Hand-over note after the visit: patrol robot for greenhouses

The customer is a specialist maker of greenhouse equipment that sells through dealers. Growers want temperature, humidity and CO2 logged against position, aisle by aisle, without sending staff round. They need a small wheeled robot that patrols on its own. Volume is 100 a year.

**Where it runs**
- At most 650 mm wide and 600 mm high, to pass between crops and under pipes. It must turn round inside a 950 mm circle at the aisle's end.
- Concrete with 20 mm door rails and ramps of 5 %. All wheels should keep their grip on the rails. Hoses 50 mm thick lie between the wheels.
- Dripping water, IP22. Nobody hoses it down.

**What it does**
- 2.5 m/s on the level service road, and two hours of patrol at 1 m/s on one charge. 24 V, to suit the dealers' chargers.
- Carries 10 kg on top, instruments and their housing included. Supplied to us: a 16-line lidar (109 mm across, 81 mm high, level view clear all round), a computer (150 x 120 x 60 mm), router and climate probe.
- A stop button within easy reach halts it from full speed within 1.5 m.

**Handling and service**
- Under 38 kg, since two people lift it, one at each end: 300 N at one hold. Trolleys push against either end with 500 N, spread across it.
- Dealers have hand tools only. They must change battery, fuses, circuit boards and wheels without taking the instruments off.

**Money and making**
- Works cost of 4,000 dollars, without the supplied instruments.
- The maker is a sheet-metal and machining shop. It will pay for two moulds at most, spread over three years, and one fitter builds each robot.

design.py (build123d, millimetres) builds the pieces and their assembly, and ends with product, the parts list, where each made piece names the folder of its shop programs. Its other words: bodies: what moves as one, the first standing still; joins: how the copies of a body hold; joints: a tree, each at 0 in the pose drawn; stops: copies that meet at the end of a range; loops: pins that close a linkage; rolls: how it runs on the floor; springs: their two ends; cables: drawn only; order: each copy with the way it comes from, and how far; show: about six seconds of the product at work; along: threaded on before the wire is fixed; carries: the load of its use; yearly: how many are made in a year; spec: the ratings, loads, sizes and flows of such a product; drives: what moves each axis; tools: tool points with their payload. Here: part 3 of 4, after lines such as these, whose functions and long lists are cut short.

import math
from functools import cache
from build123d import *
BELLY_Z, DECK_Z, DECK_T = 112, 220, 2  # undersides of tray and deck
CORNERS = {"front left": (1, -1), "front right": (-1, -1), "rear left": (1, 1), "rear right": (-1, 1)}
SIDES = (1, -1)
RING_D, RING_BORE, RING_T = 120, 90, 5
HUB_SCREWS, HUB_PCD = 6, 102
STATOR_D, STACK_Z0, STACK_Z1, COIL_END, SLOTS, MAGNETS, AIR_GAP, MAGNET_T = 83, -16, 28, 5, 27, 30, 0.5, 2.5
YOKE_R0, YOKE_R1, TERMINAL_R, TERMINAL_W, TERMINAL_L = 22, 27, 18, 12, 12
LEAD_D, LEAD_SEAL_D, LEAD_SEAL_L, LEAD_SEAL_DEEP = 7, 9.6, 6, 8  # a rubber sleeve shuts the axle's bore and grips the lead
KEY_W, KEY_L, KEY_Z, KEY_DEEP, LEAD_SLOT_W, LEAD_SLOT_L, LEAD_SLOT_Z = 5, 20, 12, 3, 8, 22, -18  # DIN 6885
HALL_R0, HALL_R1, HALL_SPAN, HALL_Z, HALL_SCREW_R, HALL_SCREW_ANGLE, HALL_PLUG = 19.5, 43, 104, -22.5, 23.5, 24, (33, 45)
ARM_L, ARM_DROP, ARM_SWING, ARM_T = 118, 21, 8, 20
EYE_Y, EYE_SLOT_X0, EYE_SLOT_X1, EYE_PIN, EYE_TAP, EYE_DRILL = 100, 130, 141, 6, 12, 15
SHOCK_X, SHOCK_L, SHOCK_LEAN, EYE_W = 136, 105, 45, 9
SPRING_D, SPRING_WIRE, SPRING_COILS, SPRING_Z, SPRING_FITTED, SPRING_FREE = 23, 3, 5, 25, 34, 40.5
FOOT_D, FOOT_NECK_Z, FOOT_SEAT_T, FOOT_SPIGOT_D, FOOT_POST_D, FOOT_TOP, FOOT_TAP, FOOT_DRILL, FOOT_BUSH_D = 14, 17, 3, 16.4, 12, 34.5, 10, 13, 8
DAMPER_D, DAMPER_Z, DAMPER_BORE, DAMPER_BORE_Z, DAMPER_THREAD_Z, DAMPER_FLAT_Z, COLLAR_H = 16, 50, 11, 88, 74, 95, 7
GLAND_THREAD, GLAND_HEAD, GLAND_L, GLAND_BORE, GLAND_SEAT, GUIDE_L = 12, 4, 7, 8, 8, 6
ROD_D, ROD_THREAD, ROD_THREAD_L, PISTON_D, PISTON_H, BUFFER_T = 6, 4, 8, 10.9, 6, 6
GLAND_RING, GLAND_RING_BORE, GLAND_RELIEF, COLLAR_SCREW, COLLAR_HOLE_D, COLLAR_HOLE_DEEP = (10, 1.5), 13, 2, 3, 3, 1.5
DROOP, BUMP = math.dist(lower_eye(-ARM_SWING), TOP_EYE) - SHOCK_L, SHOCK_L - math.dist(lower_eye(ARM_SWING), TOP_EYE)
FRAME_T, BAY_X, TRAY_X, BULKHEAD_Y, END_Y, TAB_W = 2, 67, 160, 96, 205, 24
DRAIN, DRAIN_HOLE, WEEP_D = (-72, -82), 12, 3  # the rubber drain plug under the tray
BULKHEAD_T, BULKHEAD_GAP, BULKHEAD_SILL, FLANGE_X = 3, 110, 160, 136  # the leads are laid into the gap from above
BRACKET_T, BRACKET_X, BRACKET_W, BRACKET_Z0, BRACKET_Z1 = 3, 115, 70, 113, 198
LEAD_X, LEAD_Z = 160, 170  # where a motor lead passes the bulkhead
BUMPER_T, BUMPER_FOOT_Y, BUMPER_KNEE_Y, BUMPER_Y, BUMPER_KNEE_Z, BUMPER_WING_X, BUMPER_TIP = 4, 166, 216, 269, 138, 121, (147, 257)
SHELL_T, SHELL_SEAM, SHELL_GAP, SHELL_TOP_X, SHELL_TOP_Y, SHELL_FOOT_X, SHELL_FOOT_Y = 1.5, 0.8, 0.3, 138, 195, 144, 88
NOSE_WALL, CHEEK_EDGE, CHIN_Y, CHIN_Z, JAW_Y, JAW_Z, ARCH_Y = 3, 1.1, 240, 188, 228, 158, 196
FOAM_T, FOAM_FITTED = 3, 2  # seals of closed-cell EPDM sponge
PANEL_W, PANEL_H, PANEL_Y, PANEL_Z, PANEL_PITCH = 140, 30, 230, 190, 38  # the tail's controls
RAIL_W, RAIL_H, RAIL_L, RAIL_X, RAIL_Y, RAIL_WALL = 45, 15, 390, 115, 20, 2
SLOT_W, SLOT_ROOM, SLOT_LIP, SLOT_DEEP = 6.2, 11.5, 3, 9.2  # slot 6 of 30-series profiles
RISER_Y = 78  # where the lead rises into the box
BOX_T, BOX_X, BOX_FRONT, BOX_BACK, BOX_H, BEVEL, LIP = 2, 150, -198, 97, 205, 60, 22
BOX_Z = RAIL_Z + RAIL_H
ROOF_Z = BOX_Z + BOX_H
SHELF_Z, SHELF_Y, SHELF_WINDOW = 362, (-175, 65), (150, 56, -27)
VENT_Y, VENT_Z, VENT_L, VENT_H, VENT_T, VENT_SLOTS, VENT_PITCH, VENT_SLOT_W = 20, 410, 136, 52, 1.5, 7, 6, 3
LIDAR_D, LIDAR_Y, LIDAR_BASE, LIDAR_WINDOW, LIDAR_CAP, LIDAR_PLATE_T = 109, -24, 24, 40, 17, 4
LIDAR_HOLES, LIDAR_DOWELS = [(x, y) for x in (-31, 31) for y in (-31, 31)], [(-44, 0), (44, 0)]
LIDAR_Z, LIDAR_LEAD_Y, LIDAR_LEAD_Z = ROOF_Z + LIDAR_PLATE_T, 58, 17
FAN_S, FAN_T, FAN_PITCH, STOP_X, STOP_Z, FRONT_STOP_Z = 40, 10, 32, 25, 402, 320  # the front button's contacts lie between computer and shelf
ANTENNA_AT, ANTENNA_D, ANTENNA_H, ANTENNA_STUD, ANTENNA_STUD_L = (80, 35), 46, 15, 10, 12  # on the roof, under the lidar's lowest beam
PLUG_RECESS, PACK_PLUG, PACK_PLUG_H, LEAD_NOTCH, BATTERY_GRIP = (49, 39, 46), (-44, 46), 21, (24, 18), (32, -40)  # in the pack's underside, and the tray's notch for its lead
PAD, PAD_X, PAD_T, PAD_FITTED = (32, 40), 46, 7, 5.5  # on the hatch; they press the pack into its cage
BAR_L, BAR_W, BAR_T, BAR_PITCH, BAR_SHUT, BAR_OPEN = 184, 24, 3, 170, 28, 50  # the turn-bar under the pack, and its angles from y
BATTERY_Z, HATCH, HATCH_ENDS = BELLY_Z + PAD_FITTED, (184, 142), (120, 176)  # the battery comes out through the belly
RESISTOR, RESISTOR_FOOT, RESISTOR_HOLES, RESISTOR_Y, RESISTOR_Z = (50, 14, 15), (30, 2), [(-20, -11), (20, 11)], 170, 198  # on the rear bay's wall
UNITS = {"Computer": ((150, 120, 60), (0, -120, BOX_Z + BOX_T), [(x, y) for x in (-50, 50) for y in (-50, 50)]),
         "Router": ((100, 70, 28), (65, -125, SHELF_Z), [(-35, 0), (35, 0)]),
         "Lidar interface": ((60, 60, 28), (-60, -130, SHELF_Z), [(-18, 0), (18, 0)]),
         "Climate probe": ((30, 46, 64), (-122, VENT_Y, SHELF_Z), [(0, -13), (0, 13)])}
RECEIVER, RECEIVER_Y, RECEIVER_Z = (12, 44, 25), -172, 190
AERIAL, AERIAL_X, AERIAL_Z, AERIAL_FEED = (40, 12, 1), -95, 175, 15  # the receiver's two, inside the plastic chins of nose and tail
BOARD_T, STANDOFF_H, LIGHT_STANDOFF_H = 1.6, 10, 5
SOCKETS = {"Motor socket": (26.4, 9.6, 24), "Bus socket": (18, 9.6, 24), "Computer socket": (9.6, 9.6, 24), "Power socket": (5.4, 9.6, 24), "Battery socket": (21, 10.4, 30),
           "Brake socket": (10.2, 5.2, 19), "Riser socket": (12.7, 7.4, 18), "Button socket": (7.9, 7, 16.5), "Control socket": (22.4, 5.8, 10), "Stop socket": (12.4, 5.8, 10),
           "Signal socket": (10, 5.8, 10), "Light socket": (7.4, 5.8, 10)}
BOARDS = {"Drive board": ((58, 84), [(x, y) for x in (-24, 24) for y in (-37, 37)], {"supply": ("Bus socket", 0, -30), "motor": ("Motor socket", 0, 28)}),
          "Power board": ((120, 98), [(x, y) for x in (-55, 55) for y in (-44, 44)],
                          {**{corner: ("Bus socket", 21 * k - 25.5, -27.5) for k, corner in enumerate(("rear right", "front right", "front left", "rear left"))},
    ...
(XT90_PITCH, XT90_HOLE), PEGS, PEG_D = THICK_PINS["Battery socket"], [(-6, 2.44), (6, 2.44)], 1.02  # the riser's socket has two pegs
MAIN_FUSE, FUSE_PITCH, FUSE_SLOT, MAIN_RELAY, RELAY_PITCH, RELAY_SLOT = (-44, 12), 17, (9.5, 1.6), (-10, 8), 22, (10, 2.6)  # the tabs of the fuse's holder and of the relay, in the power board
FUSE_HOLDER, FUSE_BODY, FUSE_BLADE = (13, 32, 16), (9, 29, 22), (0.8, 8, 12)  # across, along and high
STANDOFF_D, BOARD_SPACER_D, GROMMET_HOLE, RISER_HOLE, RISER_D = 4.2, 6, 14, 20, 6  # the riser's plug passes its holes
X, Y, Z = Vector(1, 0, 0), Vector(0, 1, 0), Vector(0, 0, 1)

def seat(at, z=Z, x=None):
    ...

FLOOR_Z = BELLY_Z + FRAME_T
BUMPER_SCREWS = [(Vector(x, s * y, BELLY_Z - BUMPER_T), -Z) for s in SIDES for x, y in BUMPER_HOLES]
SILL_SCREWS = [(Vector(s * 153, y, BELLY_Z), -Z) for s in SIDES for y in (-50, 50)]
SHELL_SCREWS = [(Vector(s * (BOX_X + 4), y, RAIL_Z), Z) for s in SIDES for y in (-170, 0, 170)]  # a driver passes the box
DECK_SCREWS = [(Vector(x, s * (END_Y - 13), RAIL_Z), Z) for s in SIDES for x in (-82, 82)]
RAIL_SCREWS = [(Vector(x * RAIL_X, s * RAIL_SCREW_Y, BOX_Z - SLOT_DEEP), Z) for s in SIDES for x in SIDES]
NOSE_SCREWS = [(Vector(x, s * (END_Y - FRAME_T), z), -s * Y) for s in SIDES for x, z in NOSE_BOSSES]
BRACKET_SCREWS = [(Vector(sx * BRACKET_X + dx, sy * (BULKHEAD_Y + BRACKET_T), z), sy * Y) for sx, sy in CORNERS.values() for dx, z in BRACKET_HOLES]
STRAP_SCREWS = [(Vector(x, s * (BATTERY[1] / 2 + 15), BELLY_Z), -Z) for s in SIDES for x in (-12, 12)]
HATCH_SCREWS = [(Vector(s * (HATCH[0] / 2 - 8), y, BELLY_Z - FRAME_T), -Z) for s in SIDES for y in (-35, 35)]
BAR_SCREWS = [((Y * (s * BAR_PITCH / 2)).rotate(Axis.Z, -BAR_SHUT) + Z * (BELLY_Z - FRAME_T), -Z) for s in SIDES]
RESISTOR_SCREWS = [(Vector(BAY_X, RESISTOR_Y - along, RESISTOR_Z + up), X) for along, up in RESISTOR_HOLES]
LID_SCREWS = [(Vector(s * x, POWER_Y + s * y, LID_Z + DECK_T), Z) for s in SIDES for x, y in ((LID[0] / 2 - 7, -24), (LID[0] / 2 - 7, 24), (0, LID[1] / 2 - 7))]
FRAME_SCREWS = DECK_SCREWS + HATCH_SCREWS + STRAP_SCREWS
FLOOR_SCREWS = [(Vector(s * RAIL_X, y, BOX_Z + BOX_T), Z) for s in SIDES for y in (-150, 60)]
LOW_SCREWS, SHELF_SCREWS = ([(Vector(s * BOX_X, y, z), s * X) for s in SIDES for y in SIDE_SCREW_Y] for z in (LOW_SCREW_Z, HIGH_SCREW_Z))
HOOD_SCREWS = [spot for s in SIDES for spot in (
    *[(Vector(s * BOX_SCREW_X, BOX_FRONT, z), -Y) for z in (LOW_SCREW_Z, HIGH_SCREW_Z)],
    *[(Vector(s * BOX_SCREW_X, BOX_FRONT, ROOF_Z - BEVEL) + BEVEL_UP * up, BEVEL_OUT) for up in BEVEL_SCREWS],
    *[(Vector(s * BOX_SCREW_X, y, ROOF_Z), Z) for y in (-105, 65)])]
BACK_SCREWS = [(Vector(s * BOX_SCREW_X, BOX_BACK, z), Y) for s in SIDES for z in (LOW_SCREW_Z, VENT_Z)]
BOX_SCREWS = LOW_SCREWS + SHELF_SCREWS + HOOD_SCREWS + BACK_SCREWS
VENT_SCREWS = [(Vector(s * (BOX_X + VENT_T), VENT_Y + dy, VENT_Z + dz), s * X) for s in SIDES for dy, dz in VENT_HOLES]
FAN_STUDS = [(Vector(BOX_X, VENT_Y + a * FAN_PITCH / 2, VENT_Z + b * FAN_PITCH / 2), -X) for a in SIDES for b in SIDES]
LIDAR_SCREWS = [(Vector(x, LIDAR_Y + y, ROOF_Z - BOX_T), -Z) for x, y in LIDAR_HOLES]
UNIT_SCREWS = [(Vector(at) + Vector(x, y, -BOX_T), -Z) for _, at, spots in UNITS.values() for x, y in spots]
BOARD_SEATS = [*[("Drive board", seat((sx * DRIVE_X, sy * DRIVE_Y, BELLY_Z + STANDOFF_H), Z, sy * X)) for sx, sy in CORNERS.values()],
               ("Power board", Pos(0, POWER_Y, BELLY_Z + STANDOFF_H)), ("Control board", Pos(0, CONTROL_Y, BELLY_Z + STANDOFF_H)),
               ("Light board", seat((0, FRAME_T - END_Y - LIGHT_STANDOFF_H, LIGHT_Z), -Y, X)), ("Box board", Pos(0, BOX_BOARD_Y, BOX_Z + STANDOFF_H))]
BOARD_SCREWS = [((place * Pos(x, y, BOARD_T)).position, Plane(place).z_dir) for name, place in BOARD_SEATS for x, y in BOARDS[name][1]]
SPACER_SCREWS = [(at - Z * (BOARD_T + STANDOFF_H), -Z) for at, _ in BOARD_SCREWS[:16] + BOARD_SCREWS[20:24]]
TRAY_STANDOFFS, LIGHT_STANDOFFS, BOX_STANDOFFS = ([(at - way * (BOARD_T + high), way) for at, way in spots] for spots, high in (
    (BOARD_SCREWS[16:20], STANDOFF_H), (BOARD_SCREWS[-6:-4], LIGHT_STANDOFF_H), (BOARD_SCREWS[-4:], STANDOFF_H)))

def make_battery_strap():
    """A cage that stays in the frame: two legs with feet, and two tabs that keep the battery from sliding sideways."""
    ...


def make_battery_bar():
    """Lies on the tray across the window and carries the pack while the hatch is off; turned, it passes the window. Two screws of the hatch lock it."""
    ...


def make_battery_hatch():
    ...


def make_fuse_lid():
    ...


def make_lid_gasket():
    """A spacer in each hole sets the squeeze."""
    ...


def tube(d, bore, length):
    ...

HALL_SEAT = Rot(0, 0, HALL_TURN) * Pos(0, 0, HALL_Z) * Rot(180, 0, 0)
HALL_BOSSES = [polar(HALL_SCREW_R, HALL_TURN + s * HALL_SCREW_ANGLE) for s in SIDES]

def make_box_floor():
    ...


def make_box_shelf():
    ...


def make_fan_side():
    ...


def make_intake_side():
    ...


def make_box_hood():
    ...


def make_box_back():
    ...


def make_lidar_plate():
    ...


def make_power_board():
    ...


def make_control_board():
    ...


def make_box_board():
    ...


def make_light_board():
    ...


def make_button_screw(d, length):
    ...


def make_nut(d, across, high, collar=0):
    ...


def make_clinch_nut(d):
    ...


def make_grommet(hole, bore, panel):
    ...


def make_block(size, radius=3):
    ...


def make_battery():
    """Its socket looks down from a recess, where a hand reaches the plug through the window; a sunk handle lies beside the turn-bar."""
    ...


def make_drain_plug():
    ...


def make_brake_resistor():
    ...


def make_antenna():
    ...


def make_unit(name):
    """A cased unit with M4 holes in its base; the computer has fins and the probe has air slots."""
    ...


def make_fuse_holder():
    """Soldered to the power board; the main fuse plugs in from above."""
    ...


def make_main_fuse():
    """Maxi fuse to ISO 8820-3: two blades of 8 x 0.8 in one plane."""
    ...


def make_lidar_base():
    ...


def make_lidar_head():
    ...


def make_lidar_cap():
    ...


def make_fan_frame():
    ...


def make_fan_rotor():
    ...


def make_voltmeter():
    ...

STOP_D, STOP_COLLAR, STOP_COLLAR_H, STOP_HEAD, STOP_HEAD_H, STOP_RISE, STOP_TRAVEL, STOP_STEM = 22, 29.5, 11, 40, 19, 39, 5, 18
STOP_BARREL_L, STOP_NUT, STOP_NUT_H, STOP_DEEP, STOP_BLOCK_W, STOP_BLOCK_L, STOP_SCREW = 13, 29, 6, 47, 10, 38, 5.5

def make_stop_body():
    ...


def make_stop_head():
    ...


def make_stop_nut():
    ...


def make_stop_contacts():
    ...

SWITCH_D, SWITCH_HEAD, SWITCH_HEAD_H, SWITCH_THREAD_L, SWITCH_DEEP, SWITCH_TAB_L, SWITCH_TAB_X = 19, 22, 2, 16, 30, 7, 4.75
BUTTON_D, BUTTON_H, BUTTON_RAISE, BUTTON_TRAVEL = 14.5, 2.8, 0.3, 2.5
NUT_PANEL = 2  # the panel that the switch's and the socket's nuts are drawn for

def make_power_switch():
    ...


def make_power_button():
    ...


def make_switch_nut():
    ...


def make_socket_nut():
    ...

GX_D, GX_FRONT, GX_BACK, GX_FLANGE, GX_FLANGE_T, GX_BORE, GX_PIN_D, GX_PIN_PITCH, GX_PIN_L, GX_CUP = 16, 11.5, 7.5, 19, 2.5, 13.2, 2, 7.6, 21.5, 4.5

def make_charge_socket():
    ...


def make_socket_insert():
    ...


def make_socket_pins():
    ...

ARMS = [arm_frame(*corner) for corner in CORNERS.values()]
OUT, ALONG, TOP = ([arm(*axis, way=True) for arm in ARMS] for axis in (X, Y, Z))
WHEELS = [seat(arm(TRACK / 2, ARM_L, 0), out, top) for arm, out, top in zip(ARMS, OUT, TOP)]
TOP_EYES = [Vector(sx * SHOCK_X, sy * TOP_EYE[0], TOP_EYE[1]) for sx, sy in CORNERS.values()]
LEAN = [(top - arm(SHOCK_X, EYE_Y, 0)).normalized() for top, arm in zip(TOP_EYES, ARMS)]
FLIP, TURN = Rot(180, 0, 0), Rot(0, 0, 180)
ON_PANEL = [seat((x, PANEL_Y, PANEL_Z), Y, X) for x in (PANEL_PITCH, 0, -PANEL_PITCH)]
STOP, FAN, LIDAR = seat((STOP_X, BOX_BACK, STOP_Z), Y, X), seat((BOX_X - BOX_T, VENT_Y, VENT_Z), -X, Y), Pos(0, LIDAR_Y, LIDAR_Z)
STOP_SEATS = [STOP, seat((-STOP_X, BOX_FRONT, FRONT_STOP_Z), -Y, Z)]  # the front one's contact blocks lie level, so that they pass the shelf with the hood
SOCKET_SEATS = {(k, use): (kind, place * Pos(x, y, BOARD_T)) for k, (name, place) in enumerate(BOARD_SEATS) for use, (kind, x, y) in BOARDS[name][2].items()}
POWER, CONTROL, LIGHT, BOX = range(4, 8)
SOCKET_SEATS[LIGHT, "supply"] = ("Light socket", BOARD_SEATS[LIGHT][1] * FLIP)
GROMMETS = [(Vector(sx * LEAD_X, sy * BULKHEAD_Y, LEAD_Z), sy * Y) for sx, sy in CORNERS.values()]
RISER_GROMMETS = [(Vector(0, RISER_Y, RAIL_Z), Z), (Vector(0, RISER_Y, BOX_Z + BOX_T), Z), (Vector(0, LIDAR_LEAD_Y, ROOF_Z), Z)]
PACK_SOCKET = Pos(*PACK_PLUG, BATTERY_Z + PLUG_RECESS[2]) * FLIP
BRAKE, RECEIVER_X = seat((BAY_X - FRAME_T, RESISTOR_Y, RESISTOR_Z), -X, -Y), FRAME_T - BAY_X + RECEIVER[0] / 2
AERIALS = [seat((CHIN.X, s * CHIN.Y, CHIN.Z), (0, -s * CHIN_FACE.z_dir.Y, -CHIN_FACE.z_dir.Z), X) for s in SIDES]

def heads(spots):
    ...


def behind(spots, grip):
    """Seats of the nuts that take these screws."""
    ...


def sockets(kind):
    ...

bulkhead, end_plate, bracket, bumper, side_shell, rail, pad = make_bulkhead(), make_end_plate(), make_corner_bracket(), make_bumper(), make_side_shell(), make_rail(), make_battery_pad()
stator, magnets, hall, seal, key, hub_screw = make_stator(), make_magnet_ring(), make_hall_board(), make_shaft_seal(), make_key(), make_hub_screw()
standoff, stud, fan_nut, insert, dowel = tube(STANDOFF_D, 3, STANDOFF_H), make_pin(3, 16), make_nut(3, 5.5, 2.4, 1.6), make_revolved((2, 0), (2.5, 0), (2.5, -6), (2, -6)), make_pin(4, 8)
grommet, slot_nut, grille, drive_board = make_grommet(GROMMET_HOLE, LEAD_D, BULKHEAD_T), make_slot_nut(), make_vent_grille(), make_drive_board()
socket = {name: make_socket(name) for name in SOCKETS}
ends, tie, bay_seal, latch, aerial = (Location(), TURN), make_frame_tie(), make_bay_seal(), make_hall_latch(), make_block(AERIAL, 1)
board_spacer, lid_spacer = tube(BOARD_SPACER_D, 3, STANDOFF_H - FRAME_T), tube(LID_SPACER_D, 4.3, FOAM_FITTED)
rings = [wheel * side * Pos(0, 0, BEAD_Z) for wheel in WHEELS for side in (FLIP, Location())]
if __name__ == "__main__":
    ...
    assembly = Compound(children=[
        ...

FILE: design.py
        *[place * Rot(0, 0, 360 * k / HUB_SCREWS) * Pos(HUB_PCD / 2, 0, RING_T) * hub_screw for place in rings for k in range(HUB_SCREWS)],  # Hub screw
        *[Pos(s * PAD_X, 0, BELLY_Z) * pad for s in SIDES],  # Battery pad
        Pos(0, 0, BATTERY_Z) * make_battery(),  # Battery-1
        PACK_SOCKET * make_block((*SOCKETS["Battery socket"][:2], PACK_PLUG_H), 2),  # Pack socket-1
        Pos(0, 0, FLOOR_Z) * Rot(0, 0, 90 - BAR_SHUT) * make_battery_bar(),  # Battery bar-1
        Location() * make_battery_strap(),  # Battery strap-1
        Location() * make_battery_hatch(),  # Battery hatch-1
        Location() * make_lid_gasket(),  # Lid gasket-1
        Location() * make_fuse_lid(),  # Fuse lid-1
        *[place * drive_board for _, place in BOARD_SEATS[:POWER]],  # Drive board
        BOARD_SEATS[POWER][1] * make_power_board(),  # Power board-1
        BOARD_SEATS[POWER][1] * Pos(*MAIN_FUSE, BOARD_T) * make_fuse_holder(),  # Fuse holder-1
        BOARD_SEATS[POWER][1] * Pos(*MAIN_FUSE, BOARD_T + FUSE_HOLDER[2]) * make_main_fuse(),  # Main fuse-1
        BOARD_SEATS[CONTROL][1] * make_control_board(),  # Control board-1
        BOARD_SEATS[LIGHT][1] * make_light_board(),  # Light board-1
        BOARD_SEATS[BOX][1] * make_box_board(),  # Box board-1
        *[place * socket["Motor socket"] for place in sockets("Motor socket")],  # Motor socket
        *[place * socket["Bus socket"] for place in sockets("Bus socket")],  # Bus socket
        *[place * socket["Power socket"] for place in sockets("Power socket")],  # Power socket
        *[place * socket["Battery socket"] for place in sockets("Battery socket")],  # Battery socket
        *[place * socket["Signal socket"] for place in sockets("Signal socket")],  # Signal socket
        *[place * socket["Computer socket"] for place in sockets("Computer socket")],  # Computer socket
        *[place * socket["Brake socket"] for place in sockets("Brake socket")],  # Brake socket
        *[place * socket["Riser socket"] for place in sockets("Riser socket")],  # Riser socket
        *[place * socket["Button socket"] for place in sockets("Button socket")],  # Button socket
        *[place * socket["Control socket"] for place in sockets("Control socket")],  # Control socket
        *[place * socket["Stop socket"] for place in sockets("Stop socket")],  # Stop socket
        *[place * socket["Light socket"] for place in sockets("Light socket")],  # Light socket
        *[place * standoff for place in heads(TRAY_STANDOFFS + BOX_STANDOFFS)],  # Standoff
        *[place * tube(STANDOFF_D, 3, LIGHT_STANDOFF_H) for place in heads(LIGHT_STANDOFFS)],  # Light standoff
        *[place * make_button_screw(3, 6) for place in heads(BOARD_SCREWS)],  # Board screw
        *[place * board_spacer for place in behind(SPACER_SCREWS, FRAME_T)],  # Board spacer
        *[place * make_button_screw(3, 5) for place in heads(SPACER_SCREWS)],  # Spacer screw
        BRAKE * make_brake_resistor(),  # Brake resistor-1
        *[place * make_button_screw(3, 10) for place in heads(RESISTOR_SCREWS)],  # Resistor screw
        *[place * fan_nut for place in behind(RESISTOR_SCREWS, FRAME_T + RESISTOR_FOOT[1])],  # Resistor nut
        *[place * aerial for place in AERIALS],  # Receiver aerial
        Pos(*ANTENNA_AT, ROOF_Z) * make_antenna(),  # Antenna-1
        Pos(*ANTENNA_AT, ROOF_Z - BOX_T) * FLIP * make_nut(ANTENNA_STUD, 14, 3),  # Antenna nut-1
        Pos(RECEIVER_X, RECEIVER_Y, RECEIVER_Z - RECEIVER[2] / 2) * make_block(RECEIVER, 1),  # Receiver-1
        ON_PANEL[0] * make_power_switch(),  # Power switch-1
        ON_PANEL[0] * make_power_button(),  # Power button-1
        ON_PANEL[0] * Pos(0, 0, NUT_PANEL - NOSE_WALL) * make_switch_nut(),  # Switch nut-1
        ON_PANEL[1] * make_voltmeter(),  # Voltmeter-1
        ON_PANEL[2] * Pos(0, 0, -NOSE_WALL) * make_charge_socket(),  # Charge socket-1
        ON_PANEL[2] * Pos(0, 0, -NOSE_WALL) * make_socket_insert(),  # Socket insert-1
        ON_PANEL[2] * Pos(0, 0, -NOSE_WALL) * make_socket_pins(),  # Socket pins-1
        ON_PANEL[2] * Pos(0, 0, -NUT_PANEL) * make_socket_nut(),  # Socket nut-1
        Pos(*DRAIN, BELLY_Z) * make_drain_plug(),  # Drain plug-1
        *[place * grommet for place in heads(GROMMETS)],  # Grommet
        *[place * make_grommet(RISER_HOLE, RISER_D, BOX_T) for place in heads(RISER_GROMMETS)],  # Riser grommet
        Location() * make_box_floor(),  # Box floor-1
        Location() * make_box_shelf(),  # Box shelf-1
        Location() * make_fan_side(),  # Fan side-1
        Location() * make_intake_side(),  # Intake side-1
        Location() * make_box_hood(),  # Box hood-1
        Location() * make_box_back(),  # Box back-1
        *[seat((s * BOX_X, VENT_Y, VENT_Z), s * X, Y) * grille for s in SIDES],  # Vent grille
        Pos(UNITS["Computer"][1]) * make_unit("Computer"),  # Computer-1
        Pos(UNITS["Router"][1]) * make_unit("Router"),  # Router-1
        Pos(UNITS["Lidar interface"][1]) * make_unit("Lidar interface"),  # Lidar interface-1
        Pos(UNITS["Climate probe"][1]) * make_unit("Climate probe"),  # Climate probe-1
        FAN * make_fan_frame(),  # Fan frame-1
        FAN * make_fan_rotor(),  # Fan rotor-1
        *[place * make_stop_body() for place in STOP_SEATS],  # Stop body
        *[place * make_stop_head() for place in STOP_SEATS],  # Stop head
        *[place * make_stop_nut() for place in STOP_SEATS],  # Stop nut
        *[place * make_stop_contacts() for place in STOP_SEATS],  # Stop contacts
        Pos(0, LIDAR_Y, ROOF_Z) * make_lidar_plate(),  # Lidar plate-1
        *[Pos(x, LIDAR_Y + y, ROOF_Z) * dowel for x, y in LIDAR_DOWELS],  # Lidar dowel
        LIDAR * make_lidar_base(),  # Lidar base-1
        LIDAR * Pos(0, 0, LIDAR_BASE + 1) * make_lidar_head(),  # Lidar head-1
        LIDAR * Pos(0, 0, LIDAR_BASE) * tube(LIDAR_D, LIDAR_D - 5, LIDAR_WINDOW),  # Lidar window-1
        LIDAR * Pos(0, 0, LIDAR_BASE + LIDAR_WINDOW) * make_lidar_cap(),  # Lidar cap-1
        *[place * make_button_screw(6, 10) for place in heads(BRACKET_SCREWS)],  # Bracket screw
        *[place * make_clinch_nut(6) for place in behind(BRACKET_SCREWS, BULKHEAD_T + BRACKET_T)],  # Bracket nut
        *[place * make_button_screw(5, 10) for place in heads(BUMPER_SCREWS)],  # Bumper screw
        *[place * make_clinch_nut(5) for place in behind(BUMPER_SCREWS, BUMPER_T + FRAME_T)],  # Bumper nut
        *[place * make_button_screw(4, 8) for place in heads(SILL_SCREWS + SHELL_SCREWS)],  # Shell screw
        *[place * make_clinch_nut(4) for place in behind(SILL_SCREWS + SHELL_SCREWS, FRAME_T + SHELL_T)],  # Shell nut
        *[place * make_button_screw(4, 8) for place in heads(FRAME_SCREWS + BAR_SCREWS)],  # Frame screw
        *[place * make_clinch_nut(4) for place in behind(FRAME_SCREWS, 2 * FRAME_T)],  # Frame nut
        *[place * make_button_screw(4, 10) for place in heads(LID_SCREWS)],  # Lid screw
        *[place * make_clinch_nut(4) for place in behind(LID_SCREWS, 2 * DECK_T + FOAM_FITTED)],  # Lid nut
        *[place * lid_spacer for place in behind(LID_SCREWS, DECK_T)],  # Lid spacer
        *[place * make_button_screw(4, 8) for place in heads(NOSE_SCREWS)],  # Nose screw
        *[seat(at - way * FRAME_T, way) * insert for at, way in NOSE_SCREWS],  # Nose insert
        *[place * make_button_screw(5, 14) for place in heads(RAIL_SCREWS)],  # Rail screw
        *[place * make_clinch_nut(5) for place in behind(RAIL_SCREWS, RAIL_H - SLOT_DEEP + DECK_T + BULKHEAD_T)],  # Rail nut
        *[place * make_button_screw(5, 10) for place in heads(FLOOR_SCREWS)],  # Floor screw
        *[seat(at - Z * (BOX_T + SLOT_LIP), Z, Y) * slot_nut for at, _ in FLOOR_SCREWS],  # Slot nut
        *[place * make_button_screw(4, 8) for place in heads(BOX_SCREWS)],  # Box screw
        *[place * make_clinch_nut(4) for place in behind(BOX_SCREWS, 2 * BOX_T)],  # Box nut
        *[place * make_button_screw(3, 6) for place in heads(VENT_SCREWS)],  # Vent screw
        *[place * make_clinch_nut(3) for place in behind(VENT_SCREWS, VENT_T + BOX_T)],  # Vent nut
        *[place * make_button_screw(4, 8) for place in heads(UNIT_SCREWS)],  # Unit screw
        *[place * make_button_screw(4, 12) for place in heads(LIDAR_SCREWS)],  # Lidar screw
        *[place * stud for place in heads(FAN_STUDS)],  # Fan stud
        *[seat(at + way * (BOX_T + FAN_T), way) * fan_nut for at, way in FAN_STUDS],  # Fan nut
    ])


# ================================================================ wiring
def lead(d, *corners, finish="black rubber", body="frame", riding=0):
    """A cable that runs straight between its corners and rounds each of them; the first few corners may ride on another body."""
    corners, radius = [Vector(p) for p in corners], 3.15 * d
    ways, on = [(b - a).normalized() for a, b in zip(corners, corners[1:])], [body if k < riding else "frame" for k in range(len(corners))]
    points = [(on[0], corners[0], ways[0])]
    for its_body, corner, come, go in zip(on[1:], corners[1:], ways, ways[1:]):
        half = math.radians(come.get_angle(go)) / 2
        for point in ((its_body, corner - come * radius * math.tan(half), come), (its_body, corner + go * radius * math.tan(half), go)):
            if (point[1] - points[-1][1]).length > 1.5:
                points.append(point)
    points = points[:-1] * ((corners[-1] - points[-1][1]).length < 1.5) or points
    points.append((on[-1], corners[-1], ways[-1]))
    return {"d": d, "finish": finish, "through": [[its_body, tuple(p), tuple(way)] for its_body, p, way in points]}


def plug(board_number, use, z=None):
    """Where the lead leaves that plug, or the point above it at height z."""
    kind, place = SOCKET_SEATS[board_number, use]
    top = (place * Pos(0, 0, SOCKETS[kind][2])).position
    return top if z is None else Vector(top.X, top.Y, z)

def motor_lead(k, name):
    """Out of the axle's slot to the stator's terminal at one end; at the other over the arm in a loop, whose slack takes the arm's swing."""
    at, wheel, (sx, sy) = ARMS[k], WHEELS[k], CORNERS[name]
    inside = [(wheel * Pos(r, 0, z)).position for r, z in ((TERMINAL_R, STACK_Z0 + TERMINAL_L / 2), (0, LEAD_SLOT_Z - 2.4))]
    return lead(LEAD_D, *inside, at(140.5, ARM_L, 0), at(143.5, 99, 41), (sx * 147, sy * 178, 158), (sx * LEAD_X, sy * (BULKHEAD_Y + 56), LEAD_Z),
                (sx * LEAD_X, plug(k, "motor").Y, LEAD_Z), plug(k, "motor", LEAD_Z), plug(k, "motor"), body=name + " arm", riding=4)


def hall_lead(k, name):
    socket = WHEELS[k] * HALL_SEAT * Rot(0, 0, HALL_PLUG[1]) * Pos(HALL_PLUG[0], 0, BOARD_T + 1.5)
    terminal = [(WHEELS[k] * Pos(YOKE_R0, 2, z)).position for z in (STACK_Z0, HALL_Z - BOARD_T - 1.5)]
    return lead(2, *terminal, (socket * Pos(0, 11, 0)).position, (socket * Pos(0, 3, 0)).position, body=name + " arm", riding=4)


def drive_lead(k, name):
    z, start, end = 181 if CORNERS[name][1] > 0 else 191, plug(POWER, name), plug(k, "supply")
    return lead(7, start, plug(POWER, name, z), (start.X, RISER_Y, z), (end.X, RISER_Y, z), plug(k, "supply", z), end)


def battery_lead(side, finish):
    """One core: down from the pack's plug, up behind the pack and over the bulkhead's sill."""
    start, end = (PACK_SOCKET * Pos(side * XT90_PITCH / 2, 0, PACK_PLUG_H)).position, plug(POWER, "battery") + X * (side * XT90_PITCH / 2)
    low, high, rise = start.Z - 17.5, end.Z + 17.5, BULKHEAD_Y - 14
    return lead(5.4, start, (start.X, start.Y, low), (start.X, rise, low), (start.X, rise, high), (start.X, end.Y, high), end, finish=finish)


def aerial_lead(k, *onward):
    """From an aerial's feed to the end plate's window, and on to the receiver."""
    feed, bend = ((AERIALS[k] * Pos(AERIAL_FEED, 0, z)).position for z in (AERIAL[2], 20))
    return lead(1.8, feed, bend, (onward[0][0], bend.Y, bend.Z), *[(x, y, z or bend.Z) for x, y, z in onward], finish="grey rubber")


def drop(d, start, board_number, use, **words):
    """From a unit, level to above its plug, and down."""
    return lead(d, start, plug(board_number, use, start[2]), plug(board_number, use), **words)


COMPUTER_Y, ROUTER_Y, INTERFACE_Y = (UNITS[name][1][1] + UNITS[name][0][1] / 2 for name in ("Computer", "Router", "Lidar interface"))
PROBE_X, PROBE_Y = UNITS["Climate probe"][1][0], VENT_Y - UNITS["Climate probe"][0][1] / 2
LOW, HIGH, PORT_Z, OVER_PACK = SHELF_Z + 8, SHELF_Z + 18, BOX_Z + 38, 210
# Rails and leads
# 24 V battery, 15 Ah, 40 A and 90 A for 10 s: two cores of 6 mm2, XT90 at both ends, to the power board's 60 A fuse. The charge socket feeds it through a diode and a 5 A fuse.
# 24 V drives, 34 A rated and 80 A peak: a 90 A relay, then a 20 A fuse for each of four bus leads (4 x 1 mm2 and 4 x 0.25 mm2, one core to a contact).
#   Each drive board runs one hub motor (0.65 N m/A, 8.5 A rated, 20 A peak) and reads its Hall board, both through the motor lead (6 x 0.75 mm2 and 5 x 0.14 mm2).
#   A changeover relay ties this rail to the 1.5 ohm brake resistor (brake lead) whenever the robot is stopped or off. Pulled in, it precharges the rail
#   through 47 ohm and a PTC; the main relay closes when the rail has risen. Over 32 V a chopper switches the same resistor in.
# 24 V logic, 5 A: fuse and power switch; it feeds the voltmeter, the control board (control lead), the box (riser lead) and, behind a PTC, the drives' own logic.
# Each stop button has two break contacts (stop leads, riser lead), which the box board puts in series with the other button's.
#   One circuit feeds both relay coils, and clears the control board's latch, so that releasing a button starts nothing.
#   The other holds the drives' RUN line; without it their gates short the windings, which stops 42 kg from 3 m/s in about 1 m. On a 5 % ramp it then creeps at 0.06 m/s.
# 5 V, 1 A, on the control board: receiver and CAN. The light board takes 24 V, 0.1 A, switched there. The receiver has a coax to each of its two aerials.
# 12 V, 2 A, on the box board: lidar interface and lidar, router (coax to the antenna on the roof), fan. The computer takes 24 V and CAN, and feeds the probe by USB.
CABLES = [
    *[wire(k, name) for wire in (motor_lead, hall_lead, drive_lead) for k, name in enumerate(CORNERS)],
    battery_lead(1, "red rubber"), battery_lead(-1, "black rubber"),
    drop(4, tuple((BRAKE * Pos(RESISTOR[0] / 2, 0, RESISTOR[2] / 2)).position), POWER, "brake", finish="white rubber"),
    lead(5, plug(POWER, "control"), plug(POWER, "control", OVER_PACK), plug(CONTROL, "supply", OVER_PACK), plug(CONTROL, "supply")),
    aerial_lead(0, (-51, 190, None), (-51, 165, OVER_PACK), (-51, -120, OVER_PACK), (RECEIVER_X, -150, OVER_PACK), (RECEIVER_X, RECEIVER_Y, OVER_PACK), (RECEIVER_X, RECEIVER_Y, RECEIVER_Z + RECEIVER[2] / 2)),
    aerial_lead(1, (-46, RECEIVER_Y - 10, None), (RECEIVER_X + RECEIVER[0] / 2, RECEIVER_Y - 10, None)),
    lead(3, (*ANTENNA_AT, ROOF_Z - ANTENNA_STUD_L), (*ANTENNA_AT, HIGH), (ANTENNA_AT[0], ROUTER_Y, HIGH)),
    *[lead(2, (PANEL_PITCH + x, PANEL_Y - SWITCH_DEEP - SWITCH_TAB_L, PANEL_Z), plug(POWER, "button", PANEL_Z) + X * x, plug(POWER, "button") + X * x / 4,
           finish="red rubber") for x in (-SWITCH_TAB_X, SWITCH_TAB_X)],
    drop(3, (0, PANEL_Y - 16, PANEL_Z), POWER, "meter"),
    drop(4, (-PANEL_PITCH, PANEL_Y - NOSE_WALL - GX_BACK - GX_CUP, PANEL_Z), POWER, "charge", finish="red rubber"),
    drop(3, tuple(plug(LIGHT, "supply")), CONTROL, "light"),
    lead(3, (RECEIVER_X, RECEIVER_Y + RECEIVER[1] / 2, RECEIVER_Z), (RECEIVER_X, plug(CONTROL, "receiver").Y, RECEIVER_Z), plug(CONTROL, "receiver", RECEIVER_Z), plug(CONTROL, "receiver")),
    lead(RISER_D, plug(POWER, "box"), plug(POWER, "box", 165), (0, RISER_Y, 203), (0, RISER_Y, 300), plug(BOX, "chassis", 300), plug(BOX, "chassis")),
    drop(5, (0, COMPUTER_Y, BOX_Z + 52), BOX, "computer"),
    drop(4, (STOP_X, BOX_BACK - STOP_DEEP, STOP_Z), BOX, "stop"),
    drop(4, (-STOP_X, BOX_FRONT + STOP_DEEP, FRONT_STOP_Z), BOX, "front stop"),
    drop(3, (plug(BOX, "router").X, ROUTER_Y, LOW), BOX, "router"),
    drop(3, (plug(BOX, "lidar").X, INTERFACE_Y, LOW), BOX, "lidar"),
    lead(2.5, (BOX_X - BOX_T - FAN_T / 2, VENT_Y - FAN_S / 2, VENT_Z), (BOX_X - BOX_T - FAN_T / 2, plug(BOX, "fan").Y, VENT_Z), plug(BOX, "fan", VENT_Z), plug(BOX, "fan")),
    lead(RISER_D, (0, LIDAR_Y + LIDAR_D / 2 + 4, LIDAR_Z + LIDAR_LEAD_Z), (0, LIDAR_LEAD_Y, LIDAR_Z + LIDAR_LEAD_Z), (0, LIDAR_LEAD_Y, HIGH), (-78, LIDAR_LEAD_Y, HIGH), (-78, INTERFACE_Y, HIGH)),
    lead(5, (-56, INTERFACE_Y, HIGH), (-56, -70, HIGH), (25, -70, HIGH), (25, ROUTER_Y, HIGH), finish="blue rubber"),
    lead(5, (62, ROUTER_Y, HIGH), (62, -35, HIGH), (62, -35, PORT_Z), (62, COMPUTER_Y, PORT_Z), finish="blue rubber"),
    lead(4, (PROBE_X, PROBE_Y, LOW), (PROBE_X, -35, LOW), (-60, -35, LOW), (-60, -35, PORT_Z), (-60, COMPUTER_Y, PORT_Z), finish="grey rubber"),
]


# ================================================================ the product
def made(name, material, finish, **words):
    return {name: {"folder": name.lower().replace(" ", "_"), "material": material, "finish": finish, **words}}


def bought(names, what, **words):
    return {name: {"bought": what, **words} for name in names.split(", ")}


def thread(male, d, pitch, z0, z1, x=0, y=0):
    return {"male": male, "d": d, "pitch": pitch, "from": [x, y, z0], "to": [x, y, z1]}


def copies(name, last, first=1):
    return [f"{name}-{k}" for k in range(first, last + 1)]


def at_corner(k, names, each=1):
    """The copies of these pieces that belong to corner k."""
    return [copy for name in names.split(", ") for copy in ([ARM_COPIES[k]] if name == "Arm" else copies(name, each * (k + 1), each * k + 1))]


def put(names, way=None, travel=30, **words):
    return {"put": [names] if isinstance(names, str) else names, **({"from": tuple(way), "travel": travel} if way is not None else {}), **words}


def fit(name, spots, first=1, way=1, travel=14, only=lambda at: True):
    """Steps that bring these screws (way 1) or their nuts (way -1) along their axes."""
    ways = {}
    for k, (at, axis) in enumerate(spots, first):
        if only(at):
            ways.setdefault(tuple(axis * way), []).append(f"{name}-{k}")
    return [put(names, axis, travel) for axis, names in ways.items()]


def group(name, steps, way, travel=30, **words):
    return [{"group": name, "steps": steps}, put("@" + name, way, travel, **words)]


def socket_copy(key):
    kind = SOCKET_SEATS[key][0]
    return f"{kind}-{[other for other, (its_kind, _) in SOCKET_SEATS.items() if its_kind == kind].index(key) + 1}"


ARM_COPIES = ["Mirrored arm-1", "Arm-1", "Arm-2", "Mirrored arm-2"]
BOARD_COPIES = [*copies("Drive board", 4), "Power board-1", "Control board-1", "Light board-1", "Box board-1"]
STEEL, PLATE, SHEET, BAR = "mild steel S235", "structural steel S355", "aluminium 5052-H32", "aluminium 6061-T6"
BLACK, WHITE, RED = "#1c1d22 paint", "#e4e6e2 paint", "#b3201f paint"
MOTOR = "frameless outer-rotor hub motor 94 x 44, 27 slots, 30 magnets, 24 V, 150 W at 260 rpm, 5.5 N m"
PACK, ANTENNA_UNIT = "lithium-ion battery pack 24 V 15 Ah, 40 A, 90 A for 10 s, with protection board, thermistor and XT90 socket", "puck antenna 2.4 and 5 GHz, 46 x 15, M10 stud, IP67"
LIDAR_UNIT, TYRE_UNIT = "16-line lidar 109 x 81 with its brushless spin motor, 12 V 10 W, IP67", "foam-filled tyre 165 x 82 for a 110 rim, chevron tread"
STOP_UNIT, SWITCH_UNIT = "emergency stop button 22 mm, 40 mm head, twist release, 2 NC", "panel push button 19 mm, latching, flush, 5 A"
CHARGE_UNIT, FAN_UNIT = "GX aviation connector, 16 mm panel socket, 2 pins, 125 V, 7 A", "axial fan 40 x 40 x 10 with brushless motor, 12 V 1 W"
GLAND_THREADS = (GLAND_THREAD, 1, DAMPER_Z + GLAND_RELIEF, DAMPER_Z + GLAND_L)
PIECES = {}
for entry in (
    *[made(name, STEEL, BLACK) for name in ("Belly tray", "Frame tie", "End plate", "Battery strap", "Battery hatch")],
    *[made(name, PLATE, BLACK) for name in ("Bulkhead", "Corner bracket", "Bumper", "Battery bar")], made("Axle clamp", PLATE, "#303236 paint"), *[made(name, SHEET, WHITE) for name in ("Side shell", "Deck", "Fuse lid")],
    made("Nose", "ASA", "#1c1d26 plastic"), made("Tail", "ASA", "#1c1d26 plastic"), made("Diffuser", "acrylic", "white plastic"),
    made("Rail", "aluminium 6063-T6", "aluminium"), *[made(name, "foam", "black rubber") for name in ("Battery pad", "Lid gasket", "Bay seal")],
    made("Buffer", "rubber NBR", "black rubber"), made("Lead seal", "rubber NBR", "black rubber"),
    *[made(name, BAR, "#26282c anodised aluminium") for name in ("Arm", "Mirrored arm", "Inner cover", "Outer cover", "Rim")],
    made("Bead ring", BAR, "#a8402c anodised aluminium"), made("Axle", "stainless steel 420", "stainless steel"),
    made("Shock foot", BAR, "aluminium", threads=[thread(False, ROD_THREAD, 0.7, FOOT_TOP, FOOT_TOP - FOOT_TAP)]),
    made("Damper body", BAR, "#3a4246 anodised aluminium", threads=[thread(False, *GLAND_THREADS), thread(True, DAMPER_D, 1, DAMPER_Z, DAMPER_THREAD_Z)]),
    made("Gland", BAR, "#b8301f anodised aluminium", threads=[thread(True, *GLAND_THREADS)]),
    made("Spring collar", BAR, "#3a4246 anodised aluminium", threads=[thread(False, DAMPER_D, 1, 0, COLLAR_H)]),
    made("Piston rod", "stainless steel 303", "stainless steel", threads=[thread(True, ROD_THREAD, 0.7, FOOT_TOP - ROD_THREAD_L, FOOT_TOP - 1.5)]),
    made("Shock spring", "spring steel", "#c0301f paint"), made("Long spacer", BAR, "aluminium"), made("Short spacer", BAR, "aluminium"),
    *[made(name, SHEET, RED) for name in ("Fan side", "Intake side", "Box hood", "Box back")],
    made("Box floor", SHEET, "aluminium"), made("Box shelf", SHEET, "aluminium"), made("Vent grille", SHEET, "#7d8886 paint"), made("Lidar plate", SHEET, "aluminium"),
    *[made(name, "FR4", "green") for name in (*BOARDS, "Hall board")],
    bought("Stator", MOTOR, material="electrical steel and copper", finish="copper", grams=1020, threads=[thread(False, 3, 0.5, HALL_Z, HALL_Z + 6, x, y) for x, y in HALL_BOSSES]),
    bought("Magnet ring", MOTOR, material="steel and neodymium", finish="nickel", grams=470),
    bought("Hall latch", "bipolar Hall latch DRV5013, TO-92 flat, on its spacer", material="pa6", finish="black plastic", grams=0.15),
    bought("Tyre", TYRE_UNIT, material="rubber", finish="black rubber", grams=470), bought("Tyre core", TYRE_UNIT, material="foam", finish="grey plastic", grams=110),
    bought("Bearing inner ring, Bearing outer ring", "BEARING 6002"), bought("Rod seal", "ORING 6x1.2"), bought("Gland seal", "ORING 10x1.5"),
    bought("Collar screw", "set screw M3 x 3 with a nylon tip", material="stainless steel 304", finish="stainless steel", grams=0.1, threads=[thread(True, COLLAR_SCREW, 0.5, 0, -3)]),
    bought("Axle seal", "rotary shaft seal 15 x 26 x 7, type A, nbr", material="rubber", finish="black rubber", grams=5.5),
    bought("Stator key", "parallel key DIN6885 A 5 x 5 x 20, steel C45", material="steel C45", finish="bright steel", grams=3.7),
    bought("Pivot bush, Top bush", "flanged plain bush 8 x 10 x 10, flange 15, plastic", material="filled pa6 with solid lubricant", finish="dark grey plastic", grams=0.55),
    bought("Foot bush", "flanged plain bush 6 x 8 x 10, flange 12, plastic", material="filled pa6 with solid lubricant", finish="dark grey plastic", grams=0.4),
    bought("Rod guide", "sintered bush 6 x 8 x 6", material="sintered bronze", finish="bronze", grams=0.9),
    bought("Pivot bolt", "shoulder screw 8 x 70, M6, ISO 7379, 12.9", material="alloy steel 12.9", finish="blackened steel", grams=35, threads=[thread(True, 6, 1, -2.5, -11)]),
    bought("Foot bolt", "shoulder screw 6 x 16, M5, ISO 7379, 12.9", material="alloy steel 12.9", finish="blackened steel", grams=7, threads=[thread(True, 5, 0.8, -2.5, -9.5)]),
    bought("Pivot washer", "ISO7089 M6"), bought("Pivot nut", "ISO7040 M6"), bought("Clamp screw", "ISO4762 M5x16", finish="stainless steel"),
    bought("Hub screw", "ISO10642 M4x16", finish="blackened steel"), bought("Bracket screw", "ISO7380 M6x10"), bought("Bumper screw", "ISO7380 M5x10", finish="blackened steel"),
    bought("Shell screw, Frame screw, Nose screw, Box screw, Unit screw", "ISO7380 M4x8", finish="blackened steel"), bought("Lid screw", "ISO7380 M4x10"), bought("Lidar screw", "ISO7380 M4x12"),
    bought("Rail screw", "ISO7380 M5x14"), bought("Floor screw", "ISO7380 M5x10"), bought("Board screw, Vent screw, Hall screw", "ISO7380 M3x6"),
    bought("Spacer screw", "ISO7380 M3x5"), bought("Resistor screw", "ISO7380 M3x10"),
    bought("Board spacer", "aluminium round spacer M3 x 8, threaded, outside 6", material="aluminium", finish="aluminium", grams=0.5, threads=[thread(False, 3, 0.5, 0, STANDOFF_H - FRAME_T)]),
    bought("Lid spacer", "aluminium round spacer M4 x 2, plain, outside 7", material="aluminium", finish="aluminium", grams=0.1),
    bought("Bracket nut", "CLINCH M6"), bought("Bumper nut, Rail nut", "CLINCH M5"), bought("Shell nut, Frame nut, Lid nut, Box nut", "CLINCH M4"), bought("Vent nut", "CLINCH M3"),
    bought("Standoff", "STANDOFF M3x10"), bought("Light standoff", "STANDOFF M3x5"),
    bought("Fan stud", "STUD M3x16"), bought("Fan nut, Resistor nut", "ISO10511 M3"), bought("Nose insert", "INSERT M4x6"), bought("Lidar dowel", "ISO2338 4x8"),
    bought("Slot nut", "T-slot nut for profile, slot 6, M5, steel", material="mild steel", finish="zinc steel", grams=6.4, threads=[thread(False, 5, 0.8, 0.9, -5)]),
    bought("Grommet", "slit rubber grommet for a 14 mm hole and a 7 mm cable, 3 mm panel", material="rubber", finish="black rubber", grams=1, flexible=True),
    bought("Riser grommet", "slit rubber grommet for a 20 mm hole and a 6 mm cable, 2 mm panel", material="rubber", finish="black rubber", grams=2.5, flexible=True),
    bought("Drain plug", "domed rubber drain plug with a 3 mm weep hole, for a 12 mm hole, 2 mm panel", material="rubber", finish="black rubber", grams=3, flexible=True),
    bought("Battery", PACK, material="lithium cells", finish="blue plastic", grams=3000), bought("Pack socket", PACK, material="pa6", finish="yellow plastic", grams=15),
    bought("Brake resistor", "aluminium-housed brake resistor 1.5 ohm 50 W, 1000 J, with thermal fuse and lead", material="aluminium", finish="#b89a48 anodised aluminium", grams=35),
    bought("Antenna", ANTENNA_UNIT, material="abs", finish="black plastic", grams=40, threads=[thread(True, ANTENNA_STUD, 1, 0, -ANTENNA_STUD_L)]),
    bought("Antenna nut", ANTENNA_UNIT, material="brass", finish="nickel", grams=2, threads=[thread(False, ANTENNA_STUD, 1, 0, 3)]),
    bought("Receiver aerial", "self-adhesive 2.4 GHz dipole aerial 40 x 12", material="FR4", finish="black plastic", grams=1),
    bought("Receiver", "2.4 GHz handset receiver with two aerial sockets, 5 V 0.3 W", material="abs", finish="black plastic", grams=15),
    bought("Fuse holder", "Maxi fuse holder for circuit boards, 60 A, solder tabs", material="pa6", finish="black plastic", grams=10),
    bought("Main fuse", "Maxi blade fuse 60 A, 32 V", material="pa6", finish="blue plastic", grams=9),
    *[bought(f"{name} socket", f"{family} connector, {poles} poles, {amps} A each, header and plug", material="pa6", finish=colour + " plastic", grams=grams) for name, family, poles, amps, colour, grams in (
        ("Motor", "Mini-Fit Plus", 12, 13, "white", 9), ("Bus", "Mini-Fit Plus", 8, 13, "white", 6), ("Computer", "Mini-Fit Jr", 4, 9, "white", 4), ("Power", "Mini-Fit Jr", 2, 9, "white", 2),
        ("Battery", "XT90", 2, 90, "yellow", 15), ("Brake", "XT30", 2, 30, "yellow", 2), ("Riser", "Micro-Fit", 6, 5, "black", 2), ("Button", "JST VH", 2, 10, "white", 1.5),
        ("Control", "JST XH", 8, 3, "white", 2), ("Stop", "JST XH", 4, 3, "white", 1), ("Signal", "JST XH", 3, 3, "white", 1), ("Light", "JST XH", 2, 3, "white", 1))],
    *[bought(name, what, material=material, finish=finish, grams=grams, threads=[thread(False, 4, 0.7, 0, 8, x, y) for x, y in UNITS[name][2]]) for name, what, material, finish, grams in (
        ("Computer", "fanless embedded computer with CAN and inertial sensor, 24 V 30 W", "aluminium", "#303236 anodised aluminium", 1100),
        ("Router", "wireless router, 12 V 5 W", "aluminium", "grey paint", 240), ("Lidar interface", "lidar interface box, 12 V, Ethernet", "aluminium", "black paint", 110),
        ("Climate probe", "temperature, humidity and CO2 sensor, USB 5 V 0.5 W", "abs", "white plastic", 60))],
    bought("Lidar base", LIDAR_UNIT, material="aluminium", finish="#b4bcc0 paint", grams=380, threads=[thread(False, 4, 0.7, 0, 9, x, y) for x, y in LIDAR_HOLES]),
    bought("Lidar head", LIDAR_UNIT, material="aluminium", finish="black paint", grams=330), bought("Lidar window", LIDAR_UNIT, material="pc", finish="#0d4a62 plastic", grams=45),
    bought("Lidar cap", LIDAR_UNIT, material="aluminium", finish="#8a9aa2 paint", grams=115),
    bought("Fan frame", FAN_UNIT, material="pbt", finish="black plastic", grams=9), bought("Fan rotor", FAN_UNIT, material="pbt", finish="dark grey plastic", grams=6),
    bought("Stop body", STOP_UNIT, material="pa6", finish="black plastic", grams=14, threads=[thread(True, STOP_D, 1.5, -STOP_BARREL_L, -0.5)]),
    bought("Stop head", STOP_UNIT, material="pa6", finish="red plastic", grams=14), bought("Stop contacts", STOP_UNIT, material="pa6", finish="grey plastic", grams=28),
    bought("Stop nut", STOP_UNIT, material="pa6", finish="grey plastic", grams=4, threads=[thread(False, STOP_D, 1.5, -BOX_T - STOP_NUT_H, -BOX_T)]),
    bought("Power switch", SWITCH_UNIT, material="stainless steel 304", finish="stainless steel", grams=22, threads=[thread(True, SWITCH_D, 1, 0, -SWITCH_THREAD_L)]),
    bought("Power button", SWITCH_UNIT, material="stainless steel 304", finish="stainless steel", grams=4),
    bought("Switch nut", SWITCH_UNIT, material="brass", finish="nickel", grams=4, threads=[thread(False, SWITCH_D, 1, -NUT_PANEL, -NUT_PANEL - 3)]),
    bought("Charge socket", CHARGE_UNIT, material="zinc", finish="nickel", grams=9.6, threads=[thread(True, GX_D, 1, 0, GX_FRONT)]),
    bought("Socket insert", CHARGE_UNIT, material="phenolic", finish="black plastic", grams=1.2), bought("Socket pins", CHARGE_UNIT, material="brass", finish="brass", grams=0.9),
    bought("Socket nut", CHARGE_UNIT, material="brass", finish="nickel", grams=1.4, threads=[thread(False, GX_D, 1, NUT_PANEL, NUT_PANEL + 2)]),
    bought("Voltmeter", "snap-in panel voltmeter 6 to 30 V, for a 32 x 18 cut-out", material="abs", finish="black plastic", grams=10),
):
    PIECES.update(entry)

BODIES = {"frame": ["Belly tray-1"], "lidar head": ["Lidar head-1"], "fan rotor": ["Fan rotor-1"], "stop head": ["Stop head-1"], "front stop head": ["Stop head-2"], "power button": ["Power button-1"]}
JOINS, JOINTS, STOPS, LOOPS, SPRINGS, DRIVES, CORNER_STEPS, WHEEL_STEPS = [], [], [], [], [], [], [], []
for k, (name, (sx, sy)) in enumerate(CORNERS.items()):
    one, two = (lambda piece: at_corner(k, piece)[0]), (lambda piece: at_corner(k, piece, 2))
    at, out, top, lean, screws = ARMS[k], OUT[k], TOP[k], LEAN[k], at_corner(k, "Hub screw", 2 * HUB_SCREWS)
    low_eye, latches = at(SHOCK_X, EYE_Y, 0), at_corner(k, "Hall latch", 3)
    BODIES[name + " arm"] = at_corner(k, "Arm, Axle clamp, Foot bolt, Axle, Lead seal, Stator key, Stator, Hall board") + two("Pivot bush, Bearing inner ring") + at_corner(k, "Clamp screw", 4)
    BODIES[name + " arm"] += two("Hall screw") + latches
    BODIES[name + " wheel"] = at_corner(k, "Rim, Magnet ring, Inner cover, Outer cover, Axle seal, Tyre, Tyre core") + two("Bearing outer ring, Bead ring") + screws
    BODIES[name + " damper"] = at_corner(k, "Damper body, Gland, Rod guide, Rod seal, Gland seal, Spring collar, Collar screw, Top bush")
    BODIES[name + " rod"] = at_corner(k, "Piston rod, Shock foot, Foot bush, Buffer, Shock spring")
    JOINS += [[one(a), one(b), how] for a, b, how in (
        ("Stator", "Axle", "press"), ("Lead seal", "Axle", "press"), ("Magnet ring", "Rim", "glue"), ("Axle seal", "Inner cover", "press"),
        ("Tyre", "Rim", "press"), ("Rod guide", "Gland", "press"), ("Top bush", "Damper body", "press"), ("Foot bush", "Shock foot", "press"))]
    JOINS += [[copy, one(host), "press"] for piece, hosts in (("Pivot bush", ("Arm", "Arm")), ("Bearing outer ring", ("Inner cover", "Outer cover")))
              for copy, host in zip(two(piece), hosts)]
    JOINS += [[latch_copy, one("Hall board"), "solder"] for latch_copy in latches]
    JOINTS += [{"name": name + " arm", "type": "hinge", "on": "frame", "moves": name + " arm", "at": tuple(at(BRACKET_X, 0, 0)), "axis": [sy, 0, 0], "range": [-ARM_SWING, ARM_SWING], "holds_by": "load"},
               {"name": name + " wheel", "type": "hinge", "on": name + " arm", "moves": name + " wheel", "at": tuple(WHEELS[k].position), "axis": [1, 0, 0]},
               {"name": name + " damper", "type": "hinge", "on": "frame", "moves": name + " damper", "at": tuple(TOP_EYES[k]), "axis": [sy, 0, 0]},
               {"name": name + " rod", "type": "slide", "on": name + " damper", "moves": name + " rod", "at": tuple(low_eye + lean * DAMPER_Z), "axis": tuple(lean), "range": [-DROOP, BUMP]}]
    LOOPS.append({"between": [name + " rod", name + " arm"], "at": tuple(low_eye), "axis": [1, 0, 0]})
    STOPS += [{"joint": name + " arm", "at": ARM_SWING, "between": [one("Buffer"), one("Gland")]}, {"joint": name + " arm", "at": -ARM_SWING, "between": [one("Piston rod"), one("Gland")]}]
    SPRINGS.append({"copy": one("Shock spring"), "from": [name + " rod", tuple(low_eye + lean * SPRING_Z)], "to": [name + " damper", tuple(low_eye + lean * (SPRING_Z + SPRING_FITTED))]})
    DRIVES.append({"joint": name + " wheel", "by": [one("Stator"), one("Magnet ring")], "rated": 5.5, "peak": 13, "speed": 2080, "brake": False})
    shock = [put(one("Damper body")), put(one("Top bush"), -out, 12), put(one("Spring collar"), -lean, 20), put(one("Piston rod"), -lean, 25),
             *group(name + " gland", [put(one("Gland")), put(one("Rod seal"), lean, 12), put(one("Rod guide"), lean, 10), put(one("Gland seal"), lean, 10)], -lean, 35),
             put(one("Buffer"), -lean, 16), put(one("Shock spring"), -lean, 36),
             *group(name + " foot", [put(one("Shock foot")), put(one("Foot bush"), -out, 12)], -lean, 14), put(one("Collar screw"), -out, 8)]
    bolts, washers, nuts = two("Pivot bolt"), two("Pivot washer"), two("Pivot nut")
    # A spanner holds each pivot nut in place while its bolt goes in.
    CORNER_STEPS += [
        put(one("Corner bracket"), path=[[0, sy * 10, 0], [0, 0, -100]]), put(at_corner(k, "Bracket screw", 4), sy * Y, 14),
        *group(name + " shock", shock, -lean, 60), put(at_corner(k, "Long spacer, Short spacer"), Z, 45),
        put(washers[1], Z, 45), put(nuts[1], Z, 45), put(bolts[1], out, 85),
        *group(name + " rocker", [put(one("Arm")), put(two("Pivot bush")[0], -out, 12), put(two("Pivot bush")[1], out, 12)], -top, 40),
        put(washers[0], -Z, 25), put(nuts[0], -Z, 25), put(bolts[0], out, 85), put(one("Foot bolt"), -out, 28)]
    inner, outer = zip(two("Bearing inner ring"), two("Bearing outer ring"))
    # The motor is closed and opened on a press, whose nest holds the rim and whose ram holds the axle against the magnets' pull; the inner rings slide on.
    WHEEL_STEPS += group(name + " motor", [
        put(one("Rim")), put(one("Magnet ring"), out, 55),
        *group(name + " outer cover", [put(one("Outer cover")), put(list(outer), -out, 12)], out, 12),
        *group(name + " stator", [put(one("Axle")), put(one("Stator key"), top, 6), put(one("Stator"), out, 66),
                                  *group(name + " hall board", [put(one("Hall board")), put(latches, out, 8)], -out, 12), put(two("Hall screw"), -out, 8),
                                  put(one("Lead seal"), -out, 16)], -out, 85),
        *group(name + " inner cover", [put(one("Inner cover")), put(one("Axle seal"), out, 20), put(list(inner), out, 12)], -out, 60),
        put(at_corner(k, "Tyre, Tyre core"), out, 95), put(two("Bead ring")[0], -out, 50), put(two("Bead ring")[1], out, 10),
        put(screws[:HUB_SCREWS], -out, 18), put(screws[HUB_SCREWS:], out, 18)], out, 40)
    WHEEL_STEPS += [put(one("Axle clamp"), top, 15), put(at_corner(k, "Clamp screw", 4), top, 18)]

JOINTS += [{"name": "lidar", "type": "hinge", "on": "frame", "moves": "lidar head", "at": [0, LIDAR_Y, LIDAR_Z + LIDAR_BASE], "axis": [0, 0, 1]},
           {"name": "fan", "type": "hinge", "on": "frame", "moves": "fan rotor", "at": tuple(FAN.position), "axis": [1, 0, 0]},
           {"name": "stop", "type": "slide", "on": "frame", "moves": "stop head", "at": tuple(STOP.position), "axis": [0, -1, 0], "range": [0, STOP_TRAVEL]},
           {"name": "front stop", "type": "slide", "on": "frame", "moves": "front stop head", "at": tuple(STOP_SEATS[1].position), "axis": [0, 1, 0], "range": [0, STOP_TRAVEL]},
           {"name": "power", "type": "slide", "on": "frame", "moves": "power button", "at": tuple(ON_PANEL[0].position), "axis": [0, -1, 0], "range": [0, BUTTON_TRAVEL]}]
DRIVES += [{"joint": "lidar", "by": ["Lidar base-1", "Lidar head-1"], "rated": 0.02, "peak": 0.05, "speed": 7200},
           {"joint": "fan", "by": ["Fan frame-1", "Fan rotor-1"], "rated": 0.001, "peak": 0.002, "speed": 30000}]

by_end = lambda piece, at: f"{piece}-{1 if at.Y > 0 else 2}"
by_side = lambda at: "Fan side-1" if at.X > 0 else "Intake side-1"
for piece, hosts in (
        ("Bumper nut", ["Belly tray-1"] * len(BUMPER_SCREWS)), ("Shell nut", [f"Side shell-{1 if at.X > 0 else 2}" for at, _ in SILL_SCREWS + SHELL_SCREWS]),
        ("Frame nut", [by_end("End plate", at) for at, _ in DECK_SCREWS] + ["Belly tray-1"] * len(HATCH_SCREWS) + ["Battery strap-1"] * len(STRAP_SCREWS)),
        ("Bracket nut", [by_end("Bulkhead", at) for at, _ in BRACKET_SCREWS]), ("Lid nut", ["Deck-1"] * len(LID_SCREWS)), ("Rail nut", [by_end("Bulkhead", at) for at, _ in RAIL_SCREWS]),
        ("Nose insert", ["Tail-1" if at.Y > 0 else "Nose-1" for at, _ in NOSE_SCREWS]), ("Vent nut", [by_side(at) for at, _ in VENT_SCREWS]), ("Fan stud", ["Fan side-1"] * len(FAN_STUDS)),
        ("Box nut", ["Box floor-1"] * len(LOW_SCREWS) + ["Box shelf-1"] * len(SHELF_SCREWS) + [by_side(at) for at, _ in HOOD_SCREWS + BACK_SCREWS]), ("Lidar dowel", ["Lidar plate-1"] * 2),
        ("Standoff", ["Belly tray-1"] * len(TRAY_STANDOFFS) + ["Box floor-1"] * len(BOX_STANDOFFS)), ("Light standoff", ["End plate-2"] * len(LIGHT_STANDOFFS))):
    JOINS += [[f"{piece}-{k}", host, "press"] for k, host in enumerate(hosts, 1)]
JOINS += [[plate, "Belly tray-1", "weld"] for plate in copies("Bulkhead", 2) + copies("End plate", 2)]  # MIG fillets along the floor and up the walls' ends
JOINS += [[tie_copy, plate, "weld"] for tie_copy in copies("Frame tie", 2) for plate in ["Belly tray-1", *copies("Bulkhead", 2)]]
JOINS += [[socket_copy(key), BOARD_COPIES[key[0]], "solder"] for key in SOCKET_SEATS]
JOINS += [["Diffuser-1", "Nose-1", "glue"], ["Receiver-1", "Belly tray-1", "glue"], ["Voltmeter-1", "Tail-1", "snap"], ["Drain plug-1", "Belly tray-1", "snap"]]
JOINS += [["Fuse holder-1", "Power board-1", "solder"], ["Main fuse-1", "Fuse holder-1", "press"]]
JOINS += [[f"{piece}-{k}", host, "glue"] for piece, hosts in (("Battery pad", ["Battery hatch-1"] * 2), ("Bay seal", ["Deck-1"] * 2), ("Receiver aerial", ["Tail-1", "Nose-1"]), ("Lid gasket", ["Deck-1"]))
          for k, host in enumerate(hosts, 1)]
JOINS += [["Socket insert-1", "Charge socket-1", "press"], ["Socket pins-1", "Socket insert-1", "press"]]
JOINS += [[grommet_copy, host, "snap"] for grommet_copy, host in zip(copies("Grommet", 4) + copies("Riser grommet", 3), [*[by_end("Bulkhead", at) for at, _ in GROMMETS], "Deck-1", "Box floor-1", "Box hood-1"])]


def board_steps(k, travel):
    """A board with its sockets is screwed onto its standoffs, or onto its spacers and with these to the tray."""
    first, normal = sum(len(BOARDS[name][1]) for name, _ in BOARD_SEATS[:k]), Plane(BOARD_SEATS[k][1]).z_dir
    plugs, screws = [socket_copy(key) for key in SOCKET_SEATS if key[0] == k] + ["Fuse holder-1"] * (k == POWER), copies("Board screw", first + len(BOARDS[BOARD_SEATS[k][0]][1]), first + 1)
    steps = [put(BOARD_COPIES[k]), put(plugs, normal * (-1 if k == LIGHT else 1), 10)]
    if k < POWER or k == CONTROL:
        spacers, under = (at_corner(min(k, POWER), piece, 4) for piece in ("Board spacer", "Spacer screw"))
        return [*group(BOARD_COPIES[k].lower(), [*steps, put(spacers, -Z, 10), put(screws, Z, 8)], Z, travel), put(under, -Z, 8)]
    return [*group(BOARD_COPIES[k].lower(), steps, normal, travel), put(screws, normal, 8)]
